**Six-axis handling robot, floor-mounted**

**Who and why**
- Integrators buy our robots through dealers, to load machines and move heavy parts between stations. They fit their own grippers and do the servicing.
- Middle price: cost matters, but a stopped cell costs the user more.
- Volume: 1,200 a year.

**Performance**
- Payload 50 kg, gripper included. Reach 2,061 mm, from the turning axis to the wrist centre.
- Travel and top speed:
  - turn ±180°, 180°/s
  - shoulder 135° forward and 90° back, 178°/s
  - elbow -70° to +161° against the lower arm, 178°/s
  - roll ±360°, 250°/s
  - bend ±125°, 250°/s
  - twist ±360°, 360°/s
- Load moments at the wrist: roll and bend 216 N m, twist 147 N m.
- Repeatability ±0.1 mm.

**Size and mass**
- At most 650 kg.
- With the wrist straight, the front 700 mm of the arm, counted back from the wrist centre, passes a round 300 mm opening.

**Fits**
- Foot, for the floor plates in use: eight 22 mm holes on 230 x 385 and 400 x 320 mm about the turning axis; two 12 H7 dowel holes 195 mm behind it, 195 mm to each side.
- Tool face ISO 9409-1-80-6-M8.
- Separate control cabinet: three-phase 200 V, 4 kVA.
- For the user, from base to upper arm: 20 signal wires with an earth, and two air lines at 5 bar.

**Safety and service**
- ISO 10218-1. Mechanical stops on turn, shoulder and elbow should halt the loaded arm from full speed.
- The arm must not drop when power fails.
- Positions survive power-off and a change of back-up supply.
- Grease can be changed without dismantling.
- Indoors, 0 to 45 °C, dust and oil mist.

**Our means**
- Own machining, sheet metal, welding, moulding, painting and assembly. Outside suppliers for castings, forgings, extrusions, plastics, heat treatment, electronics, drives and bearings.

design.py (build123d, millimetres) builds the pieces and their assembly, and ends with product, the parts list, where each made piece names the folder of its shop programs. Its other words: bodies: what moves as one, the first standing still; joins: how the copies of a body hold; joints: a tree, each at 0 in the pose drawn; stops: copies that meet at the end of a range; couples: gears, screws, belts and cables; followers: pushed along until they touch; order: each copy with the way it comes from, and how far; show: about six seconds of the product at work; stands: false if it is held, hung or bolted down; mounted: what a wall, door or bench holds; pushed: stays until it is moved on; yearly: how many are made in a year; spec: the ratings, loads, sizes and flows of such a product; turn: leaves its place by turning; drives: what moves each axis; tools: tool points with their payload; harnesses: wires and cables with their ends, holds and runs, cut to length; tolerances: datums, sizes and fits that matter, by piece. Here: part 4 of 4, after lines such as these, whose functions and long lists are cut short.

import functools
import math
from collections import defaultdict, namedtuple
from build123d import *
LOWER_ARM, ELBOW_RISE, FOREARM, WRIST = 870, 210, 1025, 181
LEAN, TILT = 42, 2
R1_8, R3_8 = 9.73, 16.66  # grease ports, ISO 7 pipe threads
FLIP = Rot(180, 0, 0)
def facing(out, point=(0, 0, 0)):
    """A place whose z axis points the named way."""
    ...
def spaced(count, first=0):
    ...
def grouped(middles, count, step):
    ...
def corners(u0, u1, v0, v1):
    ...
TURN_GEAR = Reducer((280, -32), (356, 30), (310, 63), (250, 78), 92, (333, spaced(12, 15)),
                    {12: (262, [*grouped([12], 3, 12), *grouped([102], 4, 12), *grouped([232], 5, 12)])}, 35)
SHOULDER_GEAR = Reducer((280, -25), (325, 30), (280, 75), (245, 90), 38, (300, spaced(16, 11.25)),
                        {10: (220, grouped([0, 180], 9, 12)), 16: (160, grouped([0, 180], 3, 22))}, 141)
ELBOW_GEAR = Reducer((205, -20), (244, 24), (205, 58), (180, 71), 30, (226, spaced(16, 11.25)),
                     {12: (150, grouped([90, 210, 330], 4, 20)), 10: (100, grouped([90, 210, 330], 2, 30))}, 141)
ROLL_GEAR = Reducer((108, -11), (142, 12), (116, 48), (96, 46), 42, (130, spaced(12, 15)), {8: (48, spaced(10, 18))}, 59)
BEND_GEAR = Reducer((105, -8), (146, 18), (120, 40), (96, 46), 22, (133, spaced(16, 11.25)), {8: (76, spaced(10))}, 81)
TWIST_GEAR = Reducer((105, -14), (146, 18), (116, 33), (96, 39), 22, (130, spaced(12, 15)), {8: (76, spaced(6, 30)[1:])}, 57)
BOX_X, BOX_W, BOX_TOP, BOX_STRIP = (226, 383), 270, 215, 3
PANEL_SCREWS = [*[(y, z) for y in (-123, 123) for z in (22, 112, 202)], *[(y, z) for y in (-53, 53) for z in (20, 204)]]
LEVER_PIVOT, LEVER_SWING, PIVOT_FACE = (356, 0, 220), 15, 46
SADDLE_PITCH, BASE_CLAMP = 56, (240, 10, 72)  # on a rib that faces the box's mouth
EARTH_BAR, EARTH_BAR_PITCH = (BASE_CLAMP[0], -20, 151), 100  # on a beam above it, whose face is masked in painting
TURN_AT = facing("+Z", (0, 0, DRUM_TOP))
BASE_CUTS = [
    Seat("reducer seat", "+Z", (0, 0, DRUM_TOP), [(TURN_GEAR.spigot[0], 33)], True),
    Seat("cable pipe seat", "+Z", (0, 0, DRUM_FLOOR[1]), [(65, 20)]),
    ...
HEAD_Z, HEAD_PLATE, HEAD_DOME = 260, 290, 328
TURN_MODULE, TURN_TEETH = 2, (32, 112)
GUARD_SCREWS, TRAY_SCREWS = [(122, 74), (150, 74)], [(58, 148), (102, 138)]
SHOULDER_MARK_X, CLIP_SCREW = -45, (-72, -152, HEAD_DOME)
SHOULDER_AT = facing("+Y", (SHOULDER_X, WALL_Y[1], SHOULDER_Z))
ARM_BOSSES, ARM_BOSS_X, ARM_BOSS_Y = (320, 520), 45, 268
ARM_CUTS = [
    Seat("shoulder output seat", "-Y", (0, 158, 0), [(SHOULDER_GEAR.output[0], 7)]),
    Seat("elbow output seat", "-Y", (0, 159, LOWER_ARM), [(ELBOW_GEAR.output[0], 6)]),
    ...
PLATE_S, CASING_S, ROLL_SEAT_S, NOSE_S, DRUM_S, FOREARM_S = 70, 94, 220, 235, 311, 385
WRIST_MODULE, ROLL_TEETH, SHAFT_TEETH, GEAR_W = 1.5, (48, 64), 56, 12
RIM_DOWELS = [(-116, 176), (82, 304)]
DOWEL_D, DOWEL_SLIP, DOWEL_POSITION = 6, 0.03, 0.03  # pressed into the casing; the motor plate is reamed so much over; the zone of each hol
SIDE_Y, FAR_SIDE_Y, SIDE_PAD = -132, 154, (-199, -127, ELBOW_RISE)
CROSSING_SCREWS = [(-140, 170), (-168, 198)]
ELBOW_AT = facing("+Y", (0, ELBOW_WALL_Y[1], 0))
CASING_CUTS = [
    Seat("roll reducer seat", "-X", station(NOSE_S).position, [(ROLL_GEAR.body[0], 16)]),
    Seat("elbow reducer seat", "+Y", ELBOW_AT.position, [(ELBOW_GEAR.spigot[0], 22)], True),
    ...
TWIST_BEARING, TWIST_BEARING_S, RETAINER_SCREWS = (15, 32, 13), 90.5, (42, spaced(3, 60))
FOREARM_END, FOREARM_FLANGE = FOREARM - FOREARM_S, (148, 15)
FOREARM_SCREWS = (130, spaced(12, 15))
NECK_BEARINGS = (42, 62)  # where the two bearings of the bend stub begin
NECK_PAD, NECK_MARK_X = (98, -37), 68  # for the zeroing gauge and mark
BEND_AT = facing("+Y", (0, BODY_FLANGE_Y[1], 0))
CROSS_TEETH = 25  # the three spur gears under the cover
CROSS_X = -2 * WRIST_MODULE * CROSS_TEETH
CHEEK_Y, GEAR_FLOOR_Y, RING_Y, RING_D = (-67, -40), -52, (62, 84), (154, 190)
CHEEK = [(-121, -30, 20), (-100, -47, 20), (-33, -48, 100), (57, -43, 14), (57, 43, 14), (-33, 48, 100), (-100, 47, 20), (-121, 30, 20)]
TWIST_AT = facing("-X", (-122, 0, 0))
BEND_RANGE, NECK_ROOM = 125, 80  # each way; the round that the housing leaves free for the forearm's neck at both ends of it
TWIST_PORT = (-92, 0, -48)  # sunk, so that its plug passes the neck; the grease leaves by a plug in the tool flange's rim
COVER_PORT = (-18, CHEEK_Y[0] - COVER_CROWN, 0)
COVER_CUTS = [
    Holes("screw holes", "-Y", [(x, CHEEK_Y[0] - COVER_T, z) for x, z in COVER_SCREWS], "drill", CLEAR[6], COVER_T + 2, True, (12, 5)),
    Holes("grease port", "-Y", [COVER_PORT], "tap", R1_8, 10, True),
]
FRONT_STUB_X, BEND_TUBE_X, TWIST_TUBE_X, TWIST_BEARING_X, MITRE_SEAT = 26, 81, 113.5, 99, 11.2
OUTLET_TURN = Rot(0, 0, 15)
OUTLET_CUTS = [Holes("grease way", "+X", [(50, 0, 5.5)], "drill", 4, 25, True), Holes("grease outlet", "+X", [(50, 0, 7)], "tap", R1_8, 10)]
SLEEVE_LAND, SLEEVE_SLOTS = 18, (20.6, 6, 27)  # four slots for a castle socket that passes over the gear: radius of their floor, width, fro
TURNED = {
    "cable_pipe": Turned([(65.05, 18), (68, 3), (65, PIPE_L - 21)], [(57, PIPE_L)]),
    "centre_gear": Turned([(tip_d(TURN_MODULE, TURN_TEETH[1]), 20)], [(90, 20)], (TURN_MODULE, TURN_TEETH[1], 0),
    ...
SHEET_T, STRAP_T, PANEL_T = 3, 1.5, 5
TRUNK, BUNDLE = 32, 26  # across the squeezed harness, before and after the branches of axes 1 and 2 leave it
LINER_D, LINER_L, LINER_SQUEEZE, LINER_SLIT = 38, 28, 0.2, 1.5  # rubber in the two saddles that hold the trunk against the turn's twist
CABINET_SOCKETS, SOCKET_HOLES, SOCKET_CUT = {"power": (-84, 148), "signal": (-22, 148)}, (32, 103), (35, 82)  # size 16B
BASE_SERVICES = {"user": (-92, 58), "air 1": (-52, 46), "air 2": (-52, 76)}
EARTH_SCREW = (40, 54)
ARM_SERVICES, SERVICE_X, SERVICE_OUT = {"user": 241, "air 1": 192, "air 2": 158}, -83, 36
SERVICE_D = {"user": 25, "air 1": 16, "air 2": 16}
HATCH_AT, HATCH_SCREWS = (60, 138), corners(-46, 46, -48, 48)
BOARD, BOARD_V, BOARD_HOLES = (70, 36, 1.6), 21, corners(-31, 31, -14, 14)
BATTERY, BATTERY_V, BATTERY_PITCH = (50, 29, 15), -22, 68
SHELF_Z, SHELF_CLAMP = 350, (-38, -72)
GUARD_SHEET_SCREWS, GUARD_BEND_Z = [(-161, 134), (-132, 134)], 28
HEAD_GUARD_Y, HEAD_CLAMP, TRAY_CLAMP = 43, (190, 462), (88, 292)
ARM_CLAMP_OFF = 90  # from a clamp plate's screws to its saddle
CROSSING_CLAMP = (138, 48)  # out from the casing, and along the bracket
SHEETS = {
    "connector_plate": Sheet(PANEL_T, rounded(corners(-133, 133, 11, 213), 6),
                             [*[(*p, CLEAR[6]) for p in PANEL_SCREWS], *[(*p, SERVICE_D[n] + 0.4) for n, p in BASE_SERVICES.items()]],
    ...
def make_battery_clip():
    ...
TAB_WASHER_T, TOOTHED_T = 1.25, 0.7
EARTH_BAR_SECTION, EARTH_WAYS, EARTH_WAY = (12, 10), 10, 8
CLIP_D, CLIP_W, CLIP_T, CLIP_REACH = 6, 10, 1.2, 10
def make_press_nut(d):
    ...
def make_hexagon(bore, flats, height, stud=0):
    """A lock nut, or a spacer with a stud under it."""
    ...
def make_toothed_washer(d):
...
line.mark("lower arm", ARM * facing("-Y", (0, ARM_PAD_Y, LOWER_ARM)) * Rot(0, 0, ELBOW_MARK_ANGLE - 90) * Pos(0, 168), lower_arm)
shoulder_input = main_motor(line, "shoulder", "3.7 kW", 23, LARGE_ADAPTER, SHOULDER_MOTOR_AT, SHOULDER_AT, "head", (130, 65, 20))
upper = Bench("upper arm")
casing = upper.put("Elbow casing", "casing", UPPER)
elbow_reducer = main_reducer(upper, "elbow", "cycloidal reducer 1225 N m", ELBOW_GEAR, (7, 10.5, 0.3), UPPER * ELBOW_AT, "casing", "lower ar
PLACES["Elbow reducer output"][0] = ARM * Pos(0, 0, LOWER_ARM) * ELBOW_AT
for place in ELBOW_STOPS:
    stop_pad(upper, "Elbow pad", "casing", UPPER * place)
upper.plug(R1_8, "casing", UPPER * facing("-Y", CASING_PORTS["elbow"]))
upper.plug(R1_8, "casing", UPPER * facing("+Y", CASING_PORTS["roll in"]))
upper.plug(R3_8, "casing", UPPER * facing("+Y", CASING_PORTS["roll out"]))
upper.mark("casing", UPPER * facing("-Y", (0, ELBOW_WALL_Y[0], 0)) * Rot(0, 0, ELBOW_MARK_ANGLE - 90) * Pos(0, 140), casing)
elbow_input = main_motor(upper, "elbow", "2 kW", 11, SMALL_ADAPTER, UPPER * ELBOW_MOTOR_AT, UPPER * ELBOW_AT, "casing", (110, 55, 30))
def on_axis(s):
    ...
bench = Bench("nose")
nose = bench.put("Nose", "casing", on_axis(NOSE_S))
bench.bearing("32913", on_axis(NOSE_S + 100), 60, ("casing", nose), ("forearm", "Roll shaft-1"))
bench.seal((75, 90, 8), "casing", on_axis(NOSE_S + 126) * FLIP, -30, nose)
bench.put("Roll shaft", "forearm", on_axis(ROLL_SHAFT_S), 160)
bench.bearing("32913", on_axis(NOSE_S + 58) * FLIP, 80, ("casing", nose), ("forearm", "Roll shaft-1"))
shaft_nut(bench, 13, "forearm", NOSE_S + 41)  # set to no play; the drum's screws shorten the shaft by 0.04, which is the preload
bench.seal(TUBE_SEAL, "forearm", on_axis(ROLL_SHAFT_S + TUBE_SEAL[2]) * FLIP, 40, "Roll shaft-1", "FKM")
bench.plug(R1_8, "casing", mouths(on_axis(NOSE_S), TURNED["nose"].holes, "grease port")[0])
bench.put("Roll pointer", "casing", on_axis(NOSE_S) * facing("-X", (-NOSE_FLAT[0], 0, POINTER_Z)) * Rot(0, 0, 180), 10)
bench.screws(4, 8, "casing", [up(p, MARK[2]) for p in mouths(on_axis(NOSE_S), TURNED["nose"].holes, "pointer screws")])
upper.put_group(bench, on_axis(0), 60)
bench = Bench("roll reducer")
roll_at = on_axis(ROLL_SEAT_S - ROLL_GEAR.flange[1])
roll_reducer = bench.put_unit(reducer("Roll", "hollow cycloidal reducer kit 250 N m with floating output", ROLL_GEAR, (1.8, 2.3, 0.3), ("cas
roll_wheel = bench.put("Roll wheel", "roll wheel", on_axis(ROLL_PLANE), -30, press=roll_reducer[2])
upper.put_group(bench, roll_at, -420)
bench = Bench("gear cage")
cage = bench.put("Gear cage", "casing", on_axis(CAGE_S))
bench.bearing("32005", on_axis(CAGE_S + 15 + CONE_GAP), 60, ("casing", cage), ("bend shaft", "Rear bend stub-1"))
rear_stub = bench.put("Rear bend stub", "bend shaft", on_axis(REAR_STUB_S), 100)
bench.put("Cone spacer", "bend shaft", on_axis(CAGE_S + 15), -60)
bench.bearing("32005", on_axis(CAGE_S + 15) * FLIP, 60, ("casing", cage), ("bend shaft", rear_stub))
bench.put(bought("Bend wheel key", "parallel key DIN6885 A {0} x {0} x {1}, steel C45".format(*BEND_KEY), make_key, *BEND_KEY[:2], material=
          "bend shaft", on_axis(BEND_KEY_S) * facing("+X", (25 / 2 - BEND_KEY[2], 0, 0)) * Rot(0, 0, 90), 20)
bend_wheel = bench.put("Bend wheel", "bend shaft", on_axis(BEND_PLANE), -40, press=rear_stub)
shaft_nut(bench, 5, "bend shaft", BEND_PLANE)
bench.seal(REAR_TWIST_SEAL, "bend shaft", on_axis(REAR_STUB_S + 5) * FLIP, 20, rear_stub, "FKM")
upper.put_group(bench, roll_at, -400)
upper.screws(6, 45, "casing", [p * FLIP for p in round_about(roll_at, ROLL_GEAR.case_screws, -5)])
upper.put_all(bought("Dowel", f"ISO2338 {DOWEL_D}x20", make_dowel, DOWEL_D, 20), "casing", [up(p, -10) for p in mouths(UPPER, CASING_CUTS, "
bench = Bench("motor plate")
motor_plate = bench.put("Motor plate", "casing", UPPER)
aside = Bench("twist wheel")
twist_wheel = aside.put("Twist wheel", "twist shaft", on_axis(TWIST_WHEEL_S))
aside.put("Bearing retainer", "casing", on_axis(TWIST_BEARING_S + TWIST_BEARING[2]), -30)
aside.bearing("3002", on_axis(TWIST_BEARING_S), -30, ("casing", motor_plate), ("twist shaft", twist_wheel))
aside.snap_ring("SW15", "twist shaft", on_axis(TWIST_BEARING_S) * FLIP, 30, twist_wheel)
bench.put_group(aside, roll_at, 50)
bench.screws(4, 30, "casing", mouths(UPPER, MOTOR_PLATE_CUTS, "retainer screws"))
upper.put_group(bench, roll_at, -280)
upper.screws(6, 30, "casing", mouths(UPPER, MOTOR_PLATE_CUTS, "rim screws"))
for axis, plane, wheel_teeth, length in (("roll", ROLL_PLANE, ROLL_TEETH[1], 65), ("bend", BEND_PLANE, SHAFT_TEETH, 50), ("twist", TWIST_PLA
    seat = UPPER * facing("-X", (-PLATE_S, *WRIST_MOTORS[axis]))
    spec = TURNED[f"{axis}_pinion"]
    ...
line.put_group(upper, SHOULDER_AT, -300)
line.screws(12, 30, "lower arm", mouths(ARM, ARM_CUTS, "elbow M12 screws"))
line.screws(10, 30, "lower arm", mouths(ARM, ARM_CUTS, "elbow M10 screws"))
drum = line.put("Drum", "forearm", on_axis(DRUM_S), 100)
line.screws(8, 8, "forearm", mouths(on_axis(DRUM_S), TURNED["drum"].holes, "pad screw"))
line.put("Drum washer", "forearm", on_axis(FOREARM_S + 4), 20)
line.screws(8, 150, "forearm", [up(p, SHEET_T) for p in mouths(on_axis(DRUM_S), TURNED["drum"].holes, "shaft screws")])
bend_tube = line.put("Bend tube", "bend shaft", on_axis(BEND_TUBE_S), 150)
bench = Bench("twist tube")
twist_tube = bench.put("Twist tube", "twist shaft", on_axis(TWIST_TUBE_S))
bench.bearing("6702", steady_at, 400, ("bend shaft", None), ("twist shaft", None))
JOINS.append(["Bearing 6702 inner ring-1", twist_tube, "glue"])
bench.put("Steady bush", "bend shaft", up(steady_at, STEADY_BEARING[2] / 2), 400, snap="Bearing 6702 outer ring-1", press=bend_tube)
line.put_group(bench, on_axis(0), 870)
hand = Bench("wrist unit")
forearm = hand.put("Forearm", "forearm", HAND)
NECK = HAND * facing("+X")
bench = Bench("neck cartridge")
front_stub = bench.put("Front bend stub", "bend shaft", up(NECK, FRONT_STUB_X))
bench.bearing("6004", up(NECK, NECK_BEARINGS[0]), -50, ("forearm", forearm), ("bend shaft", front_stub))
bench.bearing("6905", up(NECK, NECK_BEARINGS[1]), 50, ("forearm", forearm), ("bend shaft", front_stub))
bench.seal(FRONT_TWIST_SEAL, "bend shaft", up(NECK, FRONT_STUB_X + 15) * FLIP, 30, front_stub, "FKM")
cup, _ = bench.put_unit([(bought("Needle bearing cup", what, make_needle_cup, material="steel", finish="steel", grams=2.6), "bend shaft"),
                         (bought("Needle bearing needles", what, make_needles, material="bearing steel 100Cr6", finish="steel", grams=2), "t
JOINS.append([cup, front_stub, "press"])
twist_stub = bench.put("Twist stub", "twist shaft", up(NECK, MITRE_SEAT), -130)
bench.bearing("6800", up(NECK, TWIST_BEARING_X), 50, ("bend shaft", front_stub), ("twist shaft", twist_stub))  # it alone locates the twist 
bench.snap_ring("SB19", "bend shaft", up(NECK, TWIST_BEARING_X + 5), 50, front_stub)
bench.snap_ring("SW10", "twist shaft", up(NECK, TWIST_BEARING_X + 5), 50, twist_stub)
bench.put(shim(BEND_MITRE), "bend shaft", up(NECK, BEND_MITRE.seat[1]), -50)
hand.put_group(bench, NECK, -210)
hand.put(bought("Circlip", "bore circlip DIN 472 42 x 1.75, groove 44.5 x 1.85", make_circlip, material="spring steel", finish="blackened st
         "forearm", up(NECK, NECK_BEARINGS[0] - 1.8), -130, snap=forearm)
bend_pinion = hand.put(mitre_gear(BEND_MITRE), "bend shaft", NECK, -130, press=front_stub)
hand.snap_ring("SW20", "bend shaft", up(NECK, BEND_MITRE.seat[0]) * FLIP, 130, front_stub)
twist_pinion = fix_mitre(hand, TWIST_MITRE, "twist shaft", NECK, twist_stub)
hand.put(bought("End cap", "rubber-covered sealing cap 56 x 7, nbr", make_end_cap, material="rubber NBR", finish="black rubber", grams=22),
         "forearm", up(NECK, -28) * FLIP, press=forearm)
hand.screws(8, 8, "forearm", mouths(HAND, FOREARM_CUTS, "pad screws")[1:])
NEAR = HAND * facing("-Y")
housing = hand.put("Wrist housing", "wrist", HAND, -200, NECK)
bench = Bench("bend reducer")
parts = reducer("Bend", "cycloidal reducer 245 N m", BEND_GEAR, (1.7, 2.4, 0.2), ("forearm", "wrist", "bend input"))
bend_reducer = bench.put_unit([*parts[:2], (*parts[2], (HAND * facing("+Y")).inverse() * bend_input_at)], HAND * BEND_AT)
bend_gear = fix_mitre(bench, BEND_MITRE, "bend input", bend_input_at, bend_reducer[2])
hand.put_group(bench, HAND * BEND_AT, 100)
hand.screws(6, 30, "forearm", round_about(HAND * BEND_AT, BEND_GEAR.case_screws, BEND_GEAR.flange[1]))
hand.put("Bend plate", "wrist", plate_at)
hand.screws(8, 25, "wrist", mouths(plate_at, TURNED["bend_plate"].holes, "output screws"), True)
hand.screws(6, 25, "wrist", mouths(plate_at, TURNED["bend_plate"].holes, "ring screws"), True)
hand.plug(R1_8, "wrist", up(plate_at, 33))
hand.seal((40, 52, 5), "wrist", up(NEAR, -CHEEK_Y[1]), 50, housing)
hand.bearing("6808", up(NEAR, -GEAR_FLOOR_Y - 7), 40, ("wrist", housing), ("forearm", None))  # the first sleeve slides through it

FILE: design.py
cross_at = [meshed(NECK, TWIST_MITRE.teeth, NEAR, TWIST_MITRE.teeth)]
idler_at = meshed(cross_at[0], CROSS_TEETH, NEAR * Pos(CROSS_X / 2, 0), CROSS_TEETH)
cross_at.append(meshed(idler_at, CROSS_TEETH, NEAR * Pos(CROSS_X, 0), CROSS_TEETH))
cross_mitres = []
for k, (place, fixed, body) in enumerate(zip(cross_at, ("forearm", "wrist"), ("first cross shaft", "second cross shaft")), 1):
    bench, sleeve_at = Bench(body), up(place, TWIST_MITRE.seat[1] + SHIM)
    sleeve = bench.put("Bearing sleeve", fixed, sleeve_at)
    bench.bearing("6901", sleeve_at, -20, (fixed, sleeve), (body, f"Cross shaft-{k}"))
    bench.put("Cross spacer", body, up(sleeve_at, 6), 40)
    bench.bearing("6901", up(sleeve_at, 6 + SLEEVE_LAND), 20, (fixed, sleeve), (body, f"Cross shaft-{k}"))
    cross_mitres.append(fix_mitre(bench, TWIST_MITRE, body, place, bench.put("Cross shaft", body, up(place, MITRE_SEAT))))
    hand.put_group(bench, place, 80)
bench = Bench("idler")
idler = bench.put("Idler", "idler", up(idler_at, 2 - GEAR_FLOOR_Y))
bench.bearing("6901", up(idler_at, 2 - GEAR_FLOOR_Y), -20, ("idler", idler), ("wrist", "Idler pin-1"))
bench.put("Idler collar", "wrist", up(idler_at, 8 - GEAR_FLOOR_Y), 20)
bench.bearing("6901", up(idler_at, 10 - GEAR_FLOOR_Y), 20, ("idler", idler), ("wrist", "Idler pin-1"))
bench.put("Idler pin", "wrist", up(idler_at, -10 - GEAR_FLOOR_Y), 40, press=housing)
bench.put("Idler collar", "wrist", up(idler_at, -GEAR_FLOOR_Y), -30)
hand.put_group(bench, idler_at, 50)
hand.put("Wrist cover", "wrist", HAND, 30, NEAR)
hand.screws(6, 16, "wrist", mouths(HAND, COVER_CUTS, "screw holes"), True)
hand.plug(R1_8, "wrist", HAND * facing("-Y", COVER_PORT), True)
APEX = HAND * facing("-X", (CROSS_X, 0, 0))
twist_input_at = meshed(cross_at[1], TWIST_MITRE.teeth, APEX, TWIST_MITRE.teeth)
bench = Bench("twist reducer")
parts = reducer("Twist", "cycloidal reducer 167 N m", TWIST_GEAR, (1.6, 2.4, 0.2), ("wrist", "flange", "twist input"))
twist_reducer = bench.put_unit([*parts[:2], (*parts[2], APEX.inverse() * twist_input_at)], HAND * TWIST_AT)
twist_gear = fix_mitre(bench, TWIST_MITRE, "twist input", twist_input_at, twist_reducer[2])
hand.put_group(bench, APEX, 80)
hand.screws(6, 30, "wrist", round_about(HAND * TWIST_AT, TWIST_GEAR.case_screws, TWIST_GEAR.flange[1]))
flange_at = up(HAND * TWIST_AT, TWIST_GEAR.output[1])
tool_flange = hand.put("Tool flange", "flange", flange_at, 30)
hand.screws(8, 20, "flange", mouths(flange_at, TURNED["tool_flange"].holes, "output screws"))
hand.plug(R1_8, "flange", up(mouths(flange_at * OUTLET_TURN, OUTLET_CUTS, "grease outlet")[0], -1.5))  # sunk within the rim
hand.plug(R1_8, "wrist", HAND * facing("-Z", TWIST_PORT))
hand.mark("forearm", HAND * facing("-Y", (NECK_MARK_X, NECK_PAD[1], 0)) * Rot(0, 0, 90), forearm)
hand.mark("wrist", HAND * facing("+X", (max(CHEEK)[0], CHEEK_Y[1] - 11, 0)) * Rot(0, 0, 90), housing)
hand.mark("wrist", HAND * TWIST_AT * Rot(0, 0, 90) * Pos(0, TWIST_GEAR.case_screws[0] / 2 + 0.5, TWIST_GEAR.flange[1]), twist_reducer[0])
line.put_group(hand, on_axis(0), 600)
for middle in spaced(4, 45):
    line.screws(8, 30, "forearm", round_about(on_axis(FOREARM_S), (FOREARM_SCREWS[0], grouped([middle], 3, 30)), FOREARM_FLANGE[1]), True)

# ---- brackets and guards
head_guard_at = Plane((0, HEAD_GUARD_Y, HEAD_DOME), (0, -1, 0), (0, 0, 1)).location
clamp_plates = [ARM * facing("+Y", (0, ARM_BOSS_Y, z)) * Rot(0, 0, turn) for z, turn in zip(ARM_BOSSES, (0, 180))]
(x0, z0), (x1, z1) = CROSSING_SCREWS
crossing_at = UPPER * Plane(((x0 + x1) / 2, FAR_SIDE_Y, (z0 + z1) / 2), (z0 - z1, 0, x1 - x0), (0, 1, 0)).location * Pos(24, 0)
# Where the saddles stand; each one's y axis runs along the harness.
CLAMPS = {
    "base": ("base", facing("+X", BASE_CLAMP) * Rot(0, 0, -90)),
    "head": ("head", facing("-Y", (HEAD_CLAMP[0], HEAD_GUARD_Y, HEAD_CLAMP[1])) * Rot(0, 0, -90)),
    "tray": ("head", Pos(*TRAY_CLAMP, HEAD_DOME + 4) * Rot(0, 0, 90)),
    "arm low": ("lower arm", clamp_plates[0] * Pos(0, ARM_CLAMP_OFF, 4) * Rot(0, 0, 180)),
    "arm high": ("lower arm", clamp_plates[1] * Pos(0, ARM_CLAMP_OFF, 4)),
    "crossing": ("casing", crossing_at * facing("+X", (0, CROSSING_CLAMP[1], CROSSING_CLAMP[0])) * Rot(0, 0, -90)),
    "shelf": ("casing", UPPER * Pos(*SHELF_CLAMP, SHELF_Z) * Rot(0, 0, -90)),
}


def press_nuts(bench, d, body, places, sheet):
    bench.put_all(bought(f"Press nut M{d}", f"CLINCH M{d}", make_press_nut, d, finish="zinc steel"), body, places, 10, press=sheet)


def saddle_screws(clamp, level):
    return [CLAMPS[clamp][1] * Pos(side * SADDLE_PITCH / 2, 0, level) for side in (-1, 1)]


def bracket(piece, clamp, place):
    """A bench with a bracket on it, and the two nuts for its saddle pressed in from behind."""
    bench, body = Bench(f"{clamp} bracket"), CLAMPS[clamp][0]
    sheet = bench.put(piece, body, place)
    press_nuts(bench, 6, body, [p * FLIP for p in saddle_screws(clamp, -SHEETS[PIECES[piece]["folder"]].t)], sheet)
    return bench


line.put_group(bracket("Head guard", "head", head_guard_at), facing("+X"), 250)
line.screws(8, 16, "head", [Pos(*p, HEAD_DOME + SHEET_T) for p in GUARD_SCREWS])
line.put_group(bracket("Head tray", "tray", Pos(0, 0, HEAD_DOME)), TURN_AT, 20)
line.screws(8, 16, "head", [Pos(*p, HEAD_DOME + 4) for p in TRAY_SCREWS])
for clamp, place in zip(("arm low", "arm high"), clamp_plates):
    line.put_group(bracket("Arm clamp plate", clamp, place), place, 60)
line.screws(8, 16, "lower arm", [up(p, 4) for p in mouths(ARM, ARM_CUTS, "clamp plate screws")])
line.put_group(bracket("Crossing bracket", "crossing", crossing_at), crossing_at, 200)
line.screws(8, 12, "casing", [up(p, SHEET_T) for p in mouths(UPPER, CASING_CUTS, "crossing bracket screws")])
shelf_at = UPPER * Plane((0, SIDE_Y - SHEET_T, SHELF_Z), (0, 0, 1), (0, 1, 0)).location
line.put_group(bracket("Harness shelf", "shelf", shelf_at), shelf_at, -150)


def bulkhead(bench, name, body, place, plate):
    """A user socket or air union through a plate, with its nut behind."""
    d = SERVICE_D[name]
    piece = (bought("User socket", "circular socket, 24 poles, M25 bulkhead", make_user_socket, material="aluminium", finish="nickel", grams=90,
                    threads=[thread(d, Location(), 0, -22, True, 1.5)]) if name == "user" else
             bought("Air union", "bulkhead push-in union M16 for 8 mm hose", make_air_union, material="brass", finish="brass", grams=55,
                    threads=[thread(d, Location(), 0, -14, True, 1.5)]))
    copy = bench.put(piece, body, place, 40)
    flats, height = (30, 3.5) if name == "user" else (22, 8)
    bench.put(bought(f"Bulkhead nut M{d}", f"hex lock nut M{d}x1.5, {flats} across flats, {height} high", make_hexagon, d, flats, height, material="brass",
                     finish="nickel" if name == "user" else "brass", threads=[thread(d, Location(), 0, height, pitch=1.5)]), body, up(place, -plate) * FLIP, 30)
    if name == "user":
        bench.put(bought("Socket cap", "dust cap M25 for a circular socket", make_socket_cap, material="PA6", finish="black plastic", grams=5,
                         threads=[thread(d, Location(), -9, -22, pitch=1.5)]), body, place, -30)
    return copy, place


bench = Bench("service plate")
service_at = UPPER * facing("-Y", (SERVICE_X, SIDE_Y, 0))
guard = bench.put("Elbow guard", "casing", UPPER * Plane((0, SIDE_Y + SHEET_T, 0), (0, 0, -1), (0, -1, 0)).location)
press_nuts(bench, 5, "casing", [UPPER * facing("+Y", (x, SIDE_Y + SHEET_T, z)) for x, z in GUARD_SHEET_SCREWS], guard)
bench.put("Service plate", "casing", service_at, 30)
bench.screws(5, 8, "casing", [UPPER * facing("-Y", (x, SIDE_Y - SHEET_T, z)) for x, z in GUARD_SHEET_SCREWS])
arm_services = {name: bulkhead(bench, name, "casing", UPPER * facing("+X", (SERVICE_X, SIDE_Y - SERVICE_OUT, z)), SHEET_T) for name, z in ARM_SERVICES.items()}
line.put_group(bench, service_at, 120)
line.screws(8, 16, "casing", [up(p, SHEET_T) for p in mouths(UPPER, CASING_CUTS, "side plate screws")])


# ---- protective earth: its screws go in dry, on masked faces
def toothed_washers(bench, d, places):
    bench.put_all(bought(f"Toothed washer M{d}", f"toothed lock washer DIN 6797 A, M{d}", make_toothed_washer, d, material="spring steel", finish="zinc steel"), "base", places, 150)


bar_at = facing("+X", EARTH_BAR)
earth_bar = line.put(bought("Earth bar", f"brass earth terminal bar, {EARTH_WAYS} ways for 16 mm2", make_earth_bar, material="brass", finish="brass"), "base", bar_at, 150)
places = [up(p, EARTH_BAR_SECTION[1]) for p in mouths(Location(), BASE_CUTS, "earth bar screws")]
toothed_washers(line, 6, places)
line.screws(6, 20, "base", [up(p, TOOTHED_T) for p in places])
places = mouths(Location(), BASE_CUTS, "outside earth screw")
toothed_washers(line, 8, places)
line.screws(8, 12, "base", [up(p, TOOTHED_T) for p in places])

# ---- motor plugs: how each is turned on its socket
LEADS = {}
for axis, body, plug, power_turn, encoder_plug_turn in (
        ("turn", "head", LARGE_ELBOW, 135, 90), ("shoulder", "head", LARGE_STRAIGHT, 0, 0), ("elbow", "casing", SMALL_ELBOW, 180, 180),
        ("roll", "casing", SMALL_ELBOW, -110, -135), ("bend", "casing", SMALL_ELBOW, -110, -45), ("twist", "casing", SMALL_ELBOW, -110, -45)):
    place, motor, names, encoder_turn = MOTORS[axis]
    for kind, spec, on, mouth in (("power", plug, names[0], place * power_socket(motor) * Rot(0, 0, power_turn)),
                                  ("encoder", {"turn": ENCODER_TALL, "shoulder": ENCODER_STRAIGHT}.get(axis, ENCODER_ELBOW), names[3], place * Rot(0, 0, encoder_turn) * encoder_socket(motor) * Rot(0, 0, encoder_plug_turn))):
        label = f"{'Angled' if spec.tail else 'Straight'} {kind} plug {spec.socket}x{spec.height}"
        piece = bought(label, f"keyed circular motor connector, {label.lower()}", make_plug, spec, material="aluminium", finish="#2c2c30 paint", grams=4 * spec.d,
                       threads=[thread(spec.socket, Location(), 0, PLUG_THREAD, pitch=1 if kind == "encoder" else 1.5)])
        LEADS[f"{axis} {kind}"] = {"on": on, "drawn": line.put(piece, body, mouth, 15), "keyed": "axis label", "by": {36: "M40 6", 24: "M23 6", 15: "M12 8"}[spec.socket],
                                   "at": point(mouth, spec.tail, 0, spec.height), "out": way(mouth, spec.tail, 0, not spec.tail)}

# ---- the harness goes in here. Then its saddles are closed, the first through the open mouth of the base's box
HOLDS = {}
PIECES["Saddle liner"]["flexible"] = True
for name, (body, place) in CLAMPS.items():
    middle, travel = up(place, BUNDLE / 2), 150 if name == "base" else 45
    if name in ("base", "head"):
        middle = up(place, LINER_D / 2)
        grip = line.put("Saddle liner", body, middle * facing("+Y") * Rot(0, 0, 45), travel, place)
        line.put("Large saddle", body, place, travel, clamp=grip)
    else:
        grip = line.put("Saddle", body, place, travel)
    HOLDS[name] = {"by": grip, "at": point(middle), "along": way(place, 0, 1, 0)}
    line.screws(6, 10, body, saddle_screws(name, STRAP_T))
clip_at = Pos(CLIP_SCREW) * Rot(0, 0, -75) * Pos(-CLIP_REACH, 0)
clip = line.put(bought("Cable clip", f"nylon P-clip {CLIP_D} mm, {CLIP_W} wide, for M5", make_cable_clip, material="PA6", finish="black plastic", grams=1, flexible=True), "head", clip_at, 20)
HOLDS["clip"] = {"by": clip, "at": point(clip_at, z=CLIP_D / 2 + CLIP_T), "along": way(clip_at, 0, 1, 0)}
line.screws(5, 10, "head", [up(Pos(CLIP_SCREW), 2 * CLIP_T)])

# ---- connector plate, battery hatch and the cabinet's plug
PANEL = facing("+X", (BOX_X[1], 0, 0))
MODULES = {"power": "9 poles of 40 A for 10 mm2 and 12 of 10 A", "signal": "48 poles of 10 A"}
bench = Bench("connector plate")
bench.put("Connector plate", "base", PANEL)
sockets = {}
for name, (y, z) in CABINET_SOCKETS.items():
    place, what = PANEL * Pos(y, z, PANEL_T), f"heavy-duty bulkhead socket 16B, coded, with leading earth contacts and clip-in crimp modules: {MODULES[name]}"
    parts = [(bought(f"{name.capitalize()} socket", what, make_cabinet_socket, material="aluminium", finish="#8d8d92 paint", grams=130), "base"),
             (bought(f"{name.capitalize()} socket insert", what, make_socket_insert, name, material="PC", finish="light grey plastic", grams=90), "base")]
    sockets[name] = place, bench.put_unit(parts, place, 30)
    bench.screws(4, 10, "base", [place * Pos(a * SOCKET_HOLES[0] / 2, b * SOCKET_HOLES[1] / 2, SOCKET_FLANGE) for a, b in corners(-1, 1, -1, 1)])
base_services = {name: bulkhead(bench, name, "base", PANEL * Pos(*p) * FLIP, PANEL_T) for name, p in BASE_SERVICES.items()}
earth_at = PANEL * Pos(*EARTH_SCREW) * FLIP
toothed_washers(bench, 5, [earth_at])
earth_screw, = bench.screws(5, 8, "base", [up(earth_at, TOOTHED_T + 1)])
line.put_group(bench, PANEL, 100)
line.screws(6, 12, "base", [PANEL * Pos(*p, PANEL_T) for p in PANEL_SCREWS])
bench = Bench("battery hatch")
hatch_at = PANEL * Pos(*HATCH_AT, PANEL_T)
bench.put("Battery hatch", "base", hatch_at)
SPACER_H = 8
board_at = up(hatch_at * Pos(0, BOARD_V) * FLIP, SPACER_H)
bench.put_all(bought("Board spacer", "hexagon spacer M3 x 8, male and female", make_hexagon, 3, 5.5, SPACER_H, PANEL_T, material="brass", finish="nickel",
                     threads=[thread(3, Location(), 0, -PANEL_T, True), thread(3, Location(), SPACER_H, 1)]), "base", [board_at * Pos(*p, -SPACER_H) for p in BOARD_HOLES], 20)
board = bench.put("Battery board", "base", board_at, 20)
bench.screws(3, 6, "base", [board_at * Pos(*p, BOARD[2]) for p in BOARD_HOLES])
battery_at = hatch_at * Pos(0, BATTERY_V) * FLIP
battery = bench.put(bought("Battery pack", "lithium battery pack 3.6 V 5.2 Ah, two AA cells, with lead", make_battery, material="PVC", finish="violet plastic", grams=40), "base", battery_at, 30)
bench.put(bought("Battery clip", "nylon battery clip for a pack 50 x 15", make_battery_clip, material="PA6", finish="white plastic", grams=3, flexible=True),
          "base", battery_at, 30, clamp=battery)
bench.screws(4, 6, "base", [battery_at * Pos(side * BATTERY_PITCH / 2, 0, STRAP_T) for side in (-1, 1)])
line.put_group(bench, PANEL, 60)
line.screws(4, 10, "base", [hatch_at * Pos(*p, PANEL_T) for p in HATCH_SCREWS])
hood_at = up(sockets["power"][0], SOCKET_H)
hood = line.put(bought("Cabinet plug", "heavy-duty hood 16B with lever and M32 gland", make_cabinet_hood, material="aluminium", finish="#8d8d92 paint", grams=380),
                "base", hood_at, snap=sockets["power"][1][0])  # locked by its lever


# ================================================================ wiring
# The cabinet (three-phase 200 V, 4 kVA) holds the six servo amplifiers, the brake relays and the stop circuit: a stop opens two
# contactors ahead of the amplifiers and drops the 24 V, so that the spring brakes close.
#   Power socket, three pins an axis: U, V, W from its amplifier at 200 V. Turn (22 A), shoulder (31 A) and elbow (17 A) have the 40 A pins 1 to 9,
#     the wrist's axes (6.5 A) the 10 A pins 10 to 18; each draws 2.5 times that for seconds.
#   Earth: 10 mm2 from the power socket's leading contact to the bar on the base. Each motor, the signal socket's frame and the
#     connector plate has a way of its own there.
#   Signal socket, eight pins an axis: 5 V 0.15 A and the serial pair to the amplifier's encoder input, the brake pair from its relay
#     (24 V, 0.8 A), the encoder's screen, and one spare. Each screen runs from its encoder's frame pin to its amplifier's frame.
#   Battery board: 3.6 V through a 100 mA fuse, 25 microamps to each encoder while the cabinet is off.
#   An encoder's cable has three twisted pairs in one screen: supply, data and battery. Its jacket ends just behind the signal socket.
#   User lines: 23 conductors and earth (24 V, 0.5 A) and two air hoses, from the base to the plate at the elbow.
ENDS = {**LEADS, "backup": {"board": board, "ref": "J3"},
        "earth": {"on": earth_bar, "by": "ferrule", "at": point(bar_at, 0, -EARTH_BAR_SECTION[0] / 2, EARTH_BAR_SECTION[1] / 2), "out": way(bar_at, 0, -1, 0),
                  "row": way(bar_at, 1, 0, 0), "pitch": EARTH_WAY},
        "jackets": {"by": "strip", "at": [325, 10, 165], "along": [0, -1, 0], "pitch": 0.5},
        "plate earth": {"on": earth_screw, "by": "ring M5", "at": point(earth_at, z=TOOTHED_T), "out": [0, -1, 0], "row": way(earth_at)}}
for name, (place, parts) in sockets.items():
    ENDS[name] = {"on": parts[1], "by": "lead", "at": point(place, z=-INSERT_DEPTH), "out": way(place, z=-1), "row": [0, 0, 1], "pitch": 3 if name == "power" else 1.5}
for side, services in (("base", base_services), ("arm", arm_services)):
    for name, (copy, place) in services.items():
        ENDS[f"{side} {name}"] = {"on": copy, "by": "lead" if name == "user" else "fitting", "at": point(place, z=64 if name == "user" else 24), "out": way(place)}
for name in (*sockets, "base user"):
    ENDS[name]["fitted_in_place"] = True
WIRES = [["PE", "power.PE", "earth.7", "10 mm2 flex 600 V green-yellow"], ["PE", "plate earth.1", "earth.8", "6 mm2 flex 600 V green-yellow"],
         ["PE", "signal.PE", "earth.9", "2.5 mm2 flex 600 V green-yellow"]]
CABLES = [*[{"kind": "12x0.14 robot cable", "d": 5.8, "from": "base user", "to": "arm user",
             "cores": [[f"USER{k}", str(k), str(k), "white", 0.5] for k in range(first, first + 12)]} for first in (1, 13)],
          *[{"kind": "black PU hose 8x5", "d": 8, "from": f"base air {k}", "to": f"arm air {k}"} for k in (1, 2)]]

for n, (axis, (amps, _, gauge)) in enumerate(WINDINGS.items()):
    tag = axis.upper()
    WIRES += [[f"{tag}_{phase}", f"power.{3 * n + k}", f"{axis} power.{k}", f"{gauge} PTFE flex 600 V black", amps] for k, phase in enumerate("UVW", 1)]
    WIRES += [["PE", f"earth.{n + 1}", f"{axis} power.4", f"{gauge} PTFE flex 600 V green-yellow"]]
    WIRES += [[f"{tag}_BRAKE{pole}", f"signal.{8 * n + k}", f"{axis} power.{k}", f"AWG20 flex {colour}", 0.8] for k, pole, colour in ((5, "+", "grey"), (6, "-", "brown"))]
    cores = [(f"{tag}_5V", "red", 0.15), (f"{tag}_0V", "black", 0.15), (f"{tag}_DATA+", "blue", 0.02), (f"{tag}_DATA-", "white", 0.02),
             (f"BAT{n + 1}", "orange", 0.001), ("GND", "grey", 0.001), (f"{tag}_SCREEN", "green", 0)]
    WIRES += [[net, f"backup.{2 * n + k - 4}" if k in (5, 6) else f"signal.{8 * n + k}", f"jackets.{7 * n + k}", f"0.25 mm2 flex {colour}", load]
              for k, (net, colour, load) in enumerate(cores, 1)]
    CABLES.append({"kind": "6x0.25 screened robot cable", "d": 6.1, "from": "jackets", "to": f"{axis} encoder",
                   "cores": [[net, str(7 * n + k), str(k), "screen" if k == 7 else colour, load] for k, (net, colour, load) in enumerate(cores, 1)]})
HOLDS.update({"box": {"at": point(CLAMPS["base"][1], 0, 40, LINER_D / 2), "along": [0, 1, 0]}, "head fork": {"at": point(CLAMPS["head"][1], 0, 60, LINER_D / 2), "along": [1, 0, 0]},
              "fan": {"at": point(UPPER, 45, -72, 356), "along": way(UPPER, 1, 0, -0.2)}})


def sleeved(*via, cover="sleeve"):
    return {"via": list(via), "cover": cover}


def at_elbow(*points):
    return [point(UPPER, *p) for p in points]


RUNS = [
    # The tails lie in a loop round the far half of the box, so that the connector plate can be stood 200 mm off, beside the mouth.
    sleeved("power", 385, [305, -50, 140], [325, 50, 128], [290, 105, 100], "box"),
    sleeved("box", 290, [270, 108, 120], [305, 80, 175], "jackets"), ["jackets", 90, "signal"], sleeved("jackets", 230, [315, -40, 180], [290, 10, 185], [325, 55, 175], "backup"),
    sleeved("earth", 240, [280, 0, 118], [285, 85, 112], "box", cover="ties"), ["plate earth", 400, [345, -20, 35], [300, 10, 24], [320, 90, 24], [275, 110, 50], "box"],
    sleeved("base user", 360, [293, -55, 52], [325, 40, 45], [300, 108, 55], "box"),
    ["base air 1", 340, [322, -10, 42], [345, 70, 42], [295, 112, 55], "box"], ["base air 2", 330, [322, -10, 78], [345, 65, 84], [300, 106, 80], "box"],
    # Between its first two saddles the trunk lies greased in a loose sleeve, so that each wire takes the turn's twist by itself over the whole loop.
    sleeved("box", 40, "base", 950, [190, -80, 66], [70, -105, 42], [5, -60, 42], [0, 0, 124], [0, 0, 330], [50, 12, 430], "head", 60, "head fork", cover="grey sleeve"),
    sleeved("head fork", 510, [330, 90, 435], [290, 220, 368], "tray", 725, [-150, 292, 375], [-215, 292, 490], [-110, 290, 605], "arm low", 382, "arm high",
            690, [400, 290, 1105], [450, 292, 1190], [370, 292, 1280], "crossing", 570, *at_elbow((-255, 260, 280), (-205, 150, 362), (-150, -10, 368)), "shelf", 84, "fan", cover="grey sleeve"),
    sleeved("head fork", 200, [305, 0, 470], [280, -45, 515], "turn power"),
    sleeved("head fork", 420, [300, -30, 460], [240, -140, 490], [165, -180, 560], "turn encoder"),
    sleeved("head fork", 635, [300, -45, 440], [246, -160, 405], [150, -232, 365], [40, -215, 345], [-15, -160, 350], "shoulder power"),
    ["head fork", 650, [310, -50, 440], [252, -170, 400], [150, -245, 358], [40, -228, 340], [-25, -150, 334], "clip", 290, [-130, -180, 342], [-95, -235, 365], [-62, -222, 405], "shoulder encoder"],
    sleeved("fan", 372, *at_elbow((128, -72, 300), (128, -78, 140)), "elbow power"),
    sleeved("fan", 420, *at_elbow((138, -90, 300), (135, -110, 160), (85, -150, 80)), "elbow encoder"),
    sleeved("fan", 250, *at_elbow((115, -25, 350), (105, 50, 325)), "roll power"),
    sleeved("fan", 220, *at_elbow((125, -40, 335), (130, 20, 295)), "roll encoder"),
    sleeved("fan", 255, *at_elbow((120, -115, 325), (122, -150, 270), (85, -152, 248)), "bend power"),
    sleeved("fan", 145, *at_elbow((100, -90, 348), (112, -118, 320)), "bend encoder"),
    sleeved("fan", 362, *at_elbow((140, -110, 300), (135, -140, 180), (95, -150, 122)), "twist power"),
    sleeved("fan", 270, *at_elbow((132, -100, 300), (128, -118, 215)), "twist encoder"),
    sleeved("fan", 335, *at_elbow((125, -125, 310), (100, -168, 232), (45, -170, 228)), "arm user"),
    ["fan", 405, *at_elbow((130, -125, 295), (90, -168, 200), (10, -168, 188)), "arm air 1"],
    ["fan", 435, *at_elbow((140, -125, 280), (90, -168, 178), (10, -168, 156)), "arm air 2"],
]
# The arm's harness comes with its motor plugs on. Its base end is fed down the pipe and out of the box's mouth, where the sockets'
# modules (15 x 35) are clipped into their frames. The signal socket takes the cabinet's second cable, which is unplugged.
SUPPLY_CORES = [*[[f"{axis.upper()}_{phase}", str(3 * n + k), str(3 * n + k), f"black {gauge}", amps]
                  for n, (axis, (amps, _, gauge)) in enumerate(WINDINGS.items()) for k, phase in enumerate("UVW", 1)], ["PE", "PE", "PE", "green-yellow 10 mm2", 0]]
HARNESSES = [
    {"name": "Arm", "after": LEADS["twist encoder"]["drawn"], "ends": ENDS, "holds": HOLDS, "runs": RUNS, "wires": WIRES, "cables": CABLES},
    {"name": "Battery", "after": "Battery clip-1",
     "ends": {"pack": {"on": battery, "by": "lead", "at": point(battery_at, -BATTERY[0] / 2, 0, 10), "out": way(battery_at, -1, 0, 0)}, "board": {"board": board, "ref": "J1"}},
     "runs": [["pack", 85, point(battery_at, -38, -20, 30), "board"]],
     "wires": [["PACK1", "pack.1", "board.1", "AWG24 red", 0.001], ["GND", "pack.2", "board.2", "AWG24 black", 0.001]]},
    {"name": "Cabinet cable",
     "ends": {"plug": {"on": sockets["power"][1][0], "drawn": hood, "by": "heavy-duty", "amps": 40, "mm2": 10, "at": point(hood_at, z=HOOD_H + GLAND_H), "out": way(hood_at)},
              "cabinet": {"by": "open", "at": [800, -70, 30], "out": [-1, 0, 0.5]}},
     "runs": [["plug", 315, "cabinet"]], "cables": [{"kind": "19x4 PTFE robot cable", "d": 24, "from": "plug", "to": "cabinet", "cores": SUPPLY_CORES}]},
]


# ================================================================ motion
def hinge(name, on, moves, place, limits=None, **more):
    return {"name": name, "type": "hinge", "on": on, "moves": moves, "at": point(place), "axis": way(place), **({"range": limits} if limits else {}), **more}


def couple(follows, drive, ratio, follower, driver, **more):
    return {"follows": follows, "drive": drive, "ratio": ratio, "between": [follower, driver], **more}


def drive(axis, rated, peak, speed, **more):
    return {"joint": axis, "by": MOTORS[axis][2][:2], "rated": rated, "peak": peak, "speed": speed, "brake": True, **more}


def copies(piece):
    shape = MAKERS[piece]()
    return [place * shape for place in PLACES[piece]]


if __name__ == "__main__":
    assembly = Compound(children=[
        *copies("Base"),  # Base
        *copies("Cable pipe"),  # Cable pipe
        *copies("Pipe bush"),  # Pipe bush
        *copies("Bottom cover"),  # Bottom cover
        *copies("Screw M6x12"),  # Screw M6x12
        *copies("Lever pad"),  # Lever pad
        *copies("Shoulder screw"),  # Shoulder screw
        *copies("Turn reducer case"),  # Turn reducer case
        *copies("Turn reducer output"),  # Turn reducer output
        *copies("Turn reducer input"),  # Turn reducer input
        *copies("O-ring G270"),  # O-ring G270
        *copies("Centre gear"),  # Centre gear
        *copies("Screw M6x30"),  # Screw M6x30
        *copies("Painted screw M12x50"),  # Painted screw M12x50
        *copies("Stop lever"),  # Stop lever
        *copies("Lever pivot"),  # Lever pivot
        *copies("Screw M10x40"),  # Screw M10x40
        *copies("Large grease plug"),  # Large grease plug
        *copies("Zero mark"),  # Zero mark
        *copies("Head"),  # Head
        *copies("Lip seal 65x85"),  # Lip seal 65x85
        *copies("Painted screw M12x75"),  # Painted screw M12x75
        *copies("Grease nipple"),  # Grease nipple
        *copies("Breather"),  # Breather
        *copies("Screw M12x40"),  # Screw M12x40
        *copies("Turn motor stator"),  # Turn motor stator
        *copies("Turn motor rotor"),  # Turn motor rotor
        *copies("Turn motor brake"),  # Turn motor brake
        *copies("Turn motor encoder"),  # Turn motor encoder
        *copies("Large adapter"),  # Large adapter
        *copies("Lip seal 50x72"),  # Lip seal 50x72
        *copies("Turn pinion"),  # Turn pinion
        *copies("Bearing 6010 outer ring"),  # Bearing 6010 outer ring
        *copies("Bearing 6010 inner ring"),  # Bearing 6010 inner ring
        *copies("Snap ring SW50"),  # Snap ring SW50
        *copies("Screw M8x80"),  # Screw M8x80
        *copies("Screw M12x65"),  # Screw M12x65
        *copies("Shoulder reducer case"),  # Shoulder reducer case
        *copies("Shoulder reducer output"),  # Shoulder reducer output
        *copies("Shoulder pad"),  # Shoulder pad
        *copies("Lower arm"),  # Lower arm
        *copies("Screw M16x45"),  # Screw M16x45
        *copies("Screw M6x20"),  # Screw M6x20
        *copies("Shoulder motor stator"),  # Shoulder motor stator
        *copies("Shoulder motor rotor"),  # Shoulder motor rotor
        *copies("Shoulder motor brake"),  # Shoulder motor brake
        *copies("Shoulder motor encoder"),  # Shoulder motor encoder
        *copies("Shoulder sleeve"),  # Shoulder sleeve
        *copies("O-ring 34.5x2.5"),  # O-ring 34.5x2.5
        *copies("Shoulder reducer input"),  # Shoulder reducer input
        *copies("Screw M8x130"),  # Screw M8x130
        *copies("Elbow casing"),  # Elbow casing
        *copies("Elbow reducer case"),  # Elbow reducer case
        *copies("Elbow reducer output"),  # Elbow reducer output
        *copies("O-ring G195"),  # O-ring G195
        *copies("Screw M10x50"),  # Screw M10x50
        *copies("Elbow pad"),  # Elbow pad
        *copies("Small grease plug"),  # Small grease plug
        *copies("Small adapter"),  # Small adapter
        *copies("Lip seal 42x60"),  # Lip seal 42x60
        *copies("Elbow motor stator"),  # Elbow motor stator
        *copies("Elbow motor rotor"),  # Elbow motor rotor
        *copies("Elbow motor brake"),  # Elbow motor brake
        *copies("Elbow motor encoder"),  # Elbow motor encoder
        *copies("Elbow sleeve"),  # Elbow sleeve
        *copies("O-ring 21.5x2.5"),  # O-ring 21.5x2.5
        *copies("Elbow reducer input"),  # Elbow reducer input
        *copies("Screw M8x110"),  # Screw M8x110
        *copies("Screw M8x55"),  # Screw M8x55
        *copies("Nose"),  # Nose
        *copies("Bearing 32913 outer ring"),  # Bearing 32913 outer ring
        *copies("Bearing 32913 inner ring"),  # Bearing 32913 inner ring
        *copies("Lip seal 75x90"),  # Lip seal 75x90
        *copies("Roll shaft"),  # Roll shaft
        *copies("Tab washer MB13"),  # Tab washer MB13
        *copies("Lock nut KM13"),  # Lock nut KM13
        *copies("Lip seal 26x35"),  # Lip seal 26x35
        *copies("Roll pointer"),  # Roll pointer
        *copies("Screw M4x8"),  # Screw M4x8
        *copies("Roll reducer case"),  # Roll reducer case
        *copies("Roll reducer output"),  # Roll reducer output
        *copies("Roll reducer input"),  # Roll reducer input
        *copies("Roll wheel"),  # Roll wheel
        *copies("Gear cage"),  # Gear cage
        *copies("Bearing 32005 outer ring"),  # Bearing 32005 outer ring
        *copies("Bearing 32005 inner ring"),  # Bearing 32005 inner ring
        *copies("Rear bend stub"),  # Rear bend stub
        *copies("Cone spacer"),  # Cone spacer
        *copies("Bend wheel key"),  # Bend wheel key
        *copies("Bend wheel"),  # Bend wheel
        *copies("Tab washer MB5"),  # Tab washer MB5
        *copies("Lock nut KM5"),  # Lock nut KM5
        *copies("Lip seal 12x18"),  # Lip seal 12x18
        *copies("Screw M6x45"),  # Screw M6x45
        *copies("Dowel"),  # Dowel
        *copies("Motor plate"),  # Motor plate
        *copies("Twist wheel"),  # Twist wheel
        *copies("Bearing retainer"),  # Bearing retainer
        *copies("Bearing 3002 outer ring"),  # Bearing 3002 outer ring
        *copies("Bearing 3002 inner ring"),  # Bearing 3002 inner ring
        *copies("Snap ring SW15"),  # Snap ring SW15
        *copies("Screw M4x30"),  # Screw M4x30
        *copies("Wrist motor stator"),  # Wrist motor stator
        *copies("Wrist motor rotor"),  # Wrist motor rotor
        *copies("Wrist motor brake"),  # Wrist motor brake
        *copies("Wrist motor encoder"),  # Wrist motor encoder
        *copies("Roll pinion"),  # Roll pinion
        *copies("Screw M8x65"),  # Screw M8x65
        *copies("Screw M8x25"),  # Screw M8x25
        *copies("Bend pinion"),  # Bend pinion
        *copies("Screw M8x50"),  # Screw M8x50
        *copies("Twist pinion"),  # Twist pinion
        *copies("Screw M12x30"),  # Screw M12x30
        *copies("Screw M10x30"),  # Screw M10x30
        *copies("Drum"),  # Drum
        *copies("Screw M8x8"),  # Screw M8x8
        *copies("Drum washer"),  # Drum washer
        *copies("Screw M8x150"),  # Screw M8x150
        *copies("Bend tube"),  # Bend tube
        *copies("Twist tube"),  # Twist tube
        *copies("Bearing 6702 outer ring"),  # Bearing 6702 outer ring
        *copies("Bearing 6702 inner ring"),  # Bearing 6702 inner ring
        *copies("Steady bush"),  # Steady bush
        *copies("Forearm"),  # Forearm
        *copies("Front bend stub"),  # Front bend stub
        *copies("Bearing 6004 outer ring"),  # Bearing 6004 outer ring
        *copies("Bearing 6004 inner ring"),  # Bearing 6004 inner ring
        *copies("Bearing 6905 outer ring"),  # Bearing 6905 outer ring
        *copies("Bearing 6905 inner ring"),  # Bearing 6905 inner ring
        *copies("Lip seal 12x16"),  # Lip seal 12x16
        *copies("Needle bearing cup"),  # Needle bearing cup
        *copies("Needle bearing needles"),  # Needle bearing needles
        *copies("Twist stub"),  # Twist stub
        *copies("Bearing 6800 outer ring"),  # Bearing 6800 outer ring
        *copies("Bearing 6800 inner ring"),  # Bearing 6800 inner ring
        *copies("Snap ring SB19"),  # Snap ring SB19
        *copies("Snap ring SW10"),  # Snap ring SW10
        *copies("Shim 20x28"),  # Shim 20x28
        *copies("Circlip"),  # Circlip
        *copies("Bend mitre gear"),  # Bend mitre gear
        *copies("Snap ring SW20"),  # Snap ring SW20
        *copies("Shim 12x18"),  # Shim 12x18
        *copies("Twist mitre gear"),  # Twist mitre gear
        *copies("Washer M4"),  # Washer M4
        *copies("Screw M4x10"),  # Screw M4x10
        *copies("End cap"),  # End cap
        *copies("Wrist housing"),  # Wrist housing
        *copies("Bend reducer case"),  # Bend reducer case
        *copies("Bend reducer output"),  # Bend reducer output
        *copies("Bend reducer input"),  # Bend reducer input
        *copies("Washer M8"),  # Washer M8
        *copies("Screw M8x12"),  # Screw M8x12
        *copies("Bend plate"),  # Bend plate
        *copies("Painted screw M8x25"),  # Painted screw M8x25
        *copies("Painted screw M6x25"),  # Painted screw M6x25
        *copies("Lip seal 40x52"),  # Lip seal 40x52
        *copies("Bearing 6808 outer ring"),  # Bearing 6808 outer ring
        *copies("Bearing 6808 inner ring"),  # Bearing 6808 inner ring
        *copies("Bearing sleeve"),  # Bearing sleeve
        *copies("Bearing 6901 outer ring"),  # Bearing 6901 outer ring
        *copies("Bearing 6901 inner ring"),  # Bearing 6901 inner ring
        *copies("Cross spacer"),  # Cross spacer
        *copies("Cross shaft"),  # Cross shaft
        *copies("Idler"),  # Idler
        *copies("Idler collar"),  # Idler collar
        *copies("Idler pin"),  # Idler pin
        *copies("Wrist cover"),  # Wrist cover
        *copies("Painted screw M6x16"),  # Painted screw M6x16
        *copies("Painted grease plug"),  # Painted grease plug
        *copies("Twist reducer case"),  # Twist reducer case
        *copies("Twist reducer output"),  # Twist reducer output
        *copies("Twist reducer input"),  # Twist reducer input
        *copies("Tool flange"),  # Tool flange
        *copies("Screw M8x20"),  # Screw M8x20
        *copies("Painted screw M8x30"),  # Painted screw M8x30
        *copies("Head guard"),  # Head guard
        *copies("Press nut M6"),  # Press nut M6
        *copies("Screw M8x16"),  # Screw M8x16
        *copies("Head tray"),  # Head tray
        *copies("Arm clamp plate"),  # Arm clamp plate
        *copies("Crossing bracket"),  # Crossing bracket
        *copies("Harness shelf"),  # Harness shelf
        *copies("Elbow guard"),  # Elbow guard
        *copies("Press nut M5"),  # Press nut M5
        *copies("Service plate"),  # Service plate
        *copies("Screw M5x8"),  # Screw M5x8
        *copies("User socket"),  # User socket
        *copies("Bulkhead nut M25"),  # Bulkhead nut M25
        *copies("Socket cap"),  # Socket cap
        *copies("Air union"),  # Air union
        *copies("Bulkhead nut M16"),  # Bulkhead nut M16
        *copies("Earth bar"),  # Earth bar
        *copies("Toothed washer M6"),  # Toothed washer M6
        *copies("Toothed washer M8"),  # Toothed washer M8
        *copies("Angled power plug 36x66"),  # Angled power plug 36x66
        *copies("Angled encoder plug 15x46"),  # Angled encoder plug 15x46
        *copies("Straight power plug 36x62"),  # Straight power plug 36x62
        *copies("Straight encoder plug 15x40"),  # Straight encoder plug 15x40
        *copies("Angled power plug 24x28"),  # Angled power plug 24x28
        *copies("Angled encoder plug 15x24"),  # Angled encoder plug 15x24
        *copies("Saddle liner"),  # Saddle liner
        *copies("Large saddle"),  # Large saddle
        *copies("Screw M6x10"),  # Screw M6x10
        *copies("Saddle"),  # Saddle
        *copies("Cable clip"),  # Cable clip
        *copies("Screw M5x10"),  # Screw M5x10
        *copies("Connector plate"),  # Connector plate
        *copies("Power socket"),  # Power socket
        *copies("Power socket insert"),  # Power socket insert
        *copies("Signal socket"),  # Signal socket
        *copies("Signal socket insert"),  # Signal socket insert
        *copies("Toothed washer M5"),  # Toothed washer M5
        *copies("Battery hatch"),  # Battery hatch
        *copies("Board spacer"),  # Board spacer
        *copies("Battery board"),  # Battery board
        *copies("Screw M3x6"),  # Screw M3x6
        *copies("Battery pack"),  # Battery pack
        *copies("Battery clip"),  # Battery clip
        *copies("Screw M4x6"),  # Screw M4x6
        *copies("Cabinet plug"),  # Cabinet plug
    ])

product = {
    "name": "Six-axis handling robot, 50 kg",
    "yearly": 1200,
    "pieces": PIECES,
    "bodies": dict(BODIES),
    "joins": JOINS,

    "joints": [
        hinge("turn", "base", "head", TURN_AT, [-180, 180]),
        hinge("shoulder", "head", "lower arm", SHOULDER_AT, [-135 - LEAN, 90 - LEAN]),
        hinge("elbow", "lower arm", "casing", UPPER * ELBOW_AT, [-70 + LEAN - TILT, 161 + LEAN - TILT]),
        hinge("roll", "casing", "forearm", on_axis(DRUM_S), [-360, 360]),
        hinge("bend", "forearm", "wrist", HAND * facing("+Y"), [-BEND_RANGE, BEND_RANGE]),
        hinge("twist", "wrist", "flange", HAND * TWIST_AT, [-360, 360]),
        hinge("stop lever", "base", "stop lever", lever_at, [12 - LEVER_SWING, 12 + LEVER_SWING]),
        hinge("centre gear", "head", "centre gear", centre_gear_at),
        *[hinge(f"{axis} rotor", "head" if axis in ("turn", "shoulder") else "casing", f"{axis} rotor", motor[0]) for axis, motor in MOTORS.items()],
        hinge("roll wheel", "casing", "roll wheel", roll_at),
        hinge("bend shaft", "forearm", "bend shaft", on_axis(FOREARM - NECK_BEARINGS[0])),
        hinge("bend input", "forearm", "bend input", HAND * BEND_AT),
        hinge("twist shaft", "casing", "twist shaft", on_axis(TWIST_BEARING_S)),
        hinge("first cross shaft", "forearm", "first cross shaft", cross_at[0]),
        hinge("idler", "wrist", "idler", idler_at),
        hinge("second cross shaft", "wrist", "second cross shaft", cross_at[1]),
        hinge("twist input", "wrist", "twist input", HAND * TWIST_AT),
    ],
    "stops": [{"joint": "stop lever", "at": 12 + side * LEVER_SWING, "between": [lever, pad]} for side, pad in zip((1, -1), lever_pads)],
    "followers": [{"joint": "stop lever", "between": [lever, head], "pushed": True}],
    # The wrist is coupled: the bend motor also turns by the roll's angle, and the twist motor by the roll's and the bend's.
    "couples": [
        couple("centre gear", "turn", -TURN_GEAR.ratio, turn_reducer[2], turn_reducer[1], unit=True),
        couple("turn rotor", "centre gear", TURN_TEETH[1] / TURN_TEETH[0], turn_pinion, centre_gear),
        couple("shoulder rotor", "shoulder", SHOULDER_GEAR.ratio, shoulder_input, shoulder_reducer[1], unit=True),
        couple("elbow rotor", "elbow", -ELBOW_GEAR.ratio, elbow_input, elbow_reducer[1], unit=True),
        couple("roll wheel", "roll", -ROLL_GEAR.ratio, roll_reducer[2], roll_reducer[1], unit=True),
        couple("roll rotor", "roll wheel", -ROLL_TEETH[1] / ROLL_TEETH[0], "Roll pinion-1", roll_wheel),
        couple("bend input", "bend", BEND_GEAR.ratio, bend_reducer[2], bend_reducer[1], unit=True),
        couple("bend shaft", "bend input", 1, bend_pinion, bend_gear),
        couple("bend rotor", "bend shaft", -1, "Bend pinion-1", bend_wheel),
        couple("twist input", "twist", TWIST_GEAR.ratio, twist_reducer[2], twist_reducer[1], unit=True),
        couple("second cross shaft", "twist input", -1, cross_mitres[1], twist_gear),
        couple("idler", "second cross shaft", -1, idler, "Cross shaft-2"),
        couple("first cross shaft", "idler", -1, "Cross shaft-1", idler),
        couple("twist shaft", "first cross shaft", 1, twist_pinion, cross_mitres[0]),
        couple("twist rotor", "twist shaft", -1, "Twist pinion-1", twist_wheel),
    ],
    # Rated torque is the lesser of the reducer's rating and motor torque x ratio x 0.8; the peak is about 2.5 times that.
    # At 1500 rpm the motors give 18.6, 23.5, 12.7 and 5.7 N m; the ratios are 122.5, 141, 141, 78.7, 81 and 57.
    # At full axis speed they run at 3675, 4183, 4183, 3278, 3375 and 3420 rpm, against 192 V of back-EMF at most.
    "drives": [drive("turn", 1800, 4400, 180), drive("shoulder", 2650, 6700, 178), drive("elbow", 1225, 3000, 178),
               drive("roll", 250, 620, 250), drive("bend", 245, 610, 250, **{"with": "roll"}), drive("twist", 167, 410, 360, **{"with": "bend"})],
    "tools": [{"on": tool_flange, "at": point(HAND, -WRIST), "payload_kg": 50}],
    # Each pair of dowel holes is reamed in one set-up, and measured.
    "tolerances": {piece: {"features": [{"at": [x, *p], "position": DOWEL_POSITION} for p in RIM_DOWELS]}
                   for piece, x in (("Elbow casing", -CASING_S - DOWEL_D), ("Motor plate", -CASING_S + DOWEL_D))},
    "order": line.steps,
    "harnesses": HARNESSES,
    "show": [{"move": {"turn": -35, "shoulder": -75, "elbow": 45, "bend": -62}, "seconds": 1.5},
             {"move": {"shoulder": -40, "elbow": 45, "bend": -97}, "seconds": 0.8},
             {"move": {"turn": 70, "roll": 90, "bend": 45, "twist": 180}, "seconds": 1.5},
             {"move": {"shoulder": -80, "elbow": 55, "roll": 0, "bend": -67, "twist": 90}, "seconds": 1.2},
             {"move": {"turn": 0, "shoulder": 0, "elbow": 0, "bend": 0, "twist": 0}, "seconds": 1.5}],
    "stands": False,
    "mounted": [base],
    "spec": {"grams": 550000, "volts": 200, "watts": 4000, "mates": [[tool_flange, "PCD 80"]],
             "loads": [{"on": tool_flange, "newtons": 490, "way": [0, 0, -1], "at": point(HAND, -WRIST)},
                       *[{"joint": axis, "newton_metres": torque} for axis, torque in (("roll", 216), ("bend", 216), ("twist", 147))]],
             "flows": [{"of": "air", "bar": 5, "in": point(base_services[name][1], z=-12), "out": point(arm_services[name][1], z=-12), "bore": 5} for name in ("air 1", "air 2")]},
}
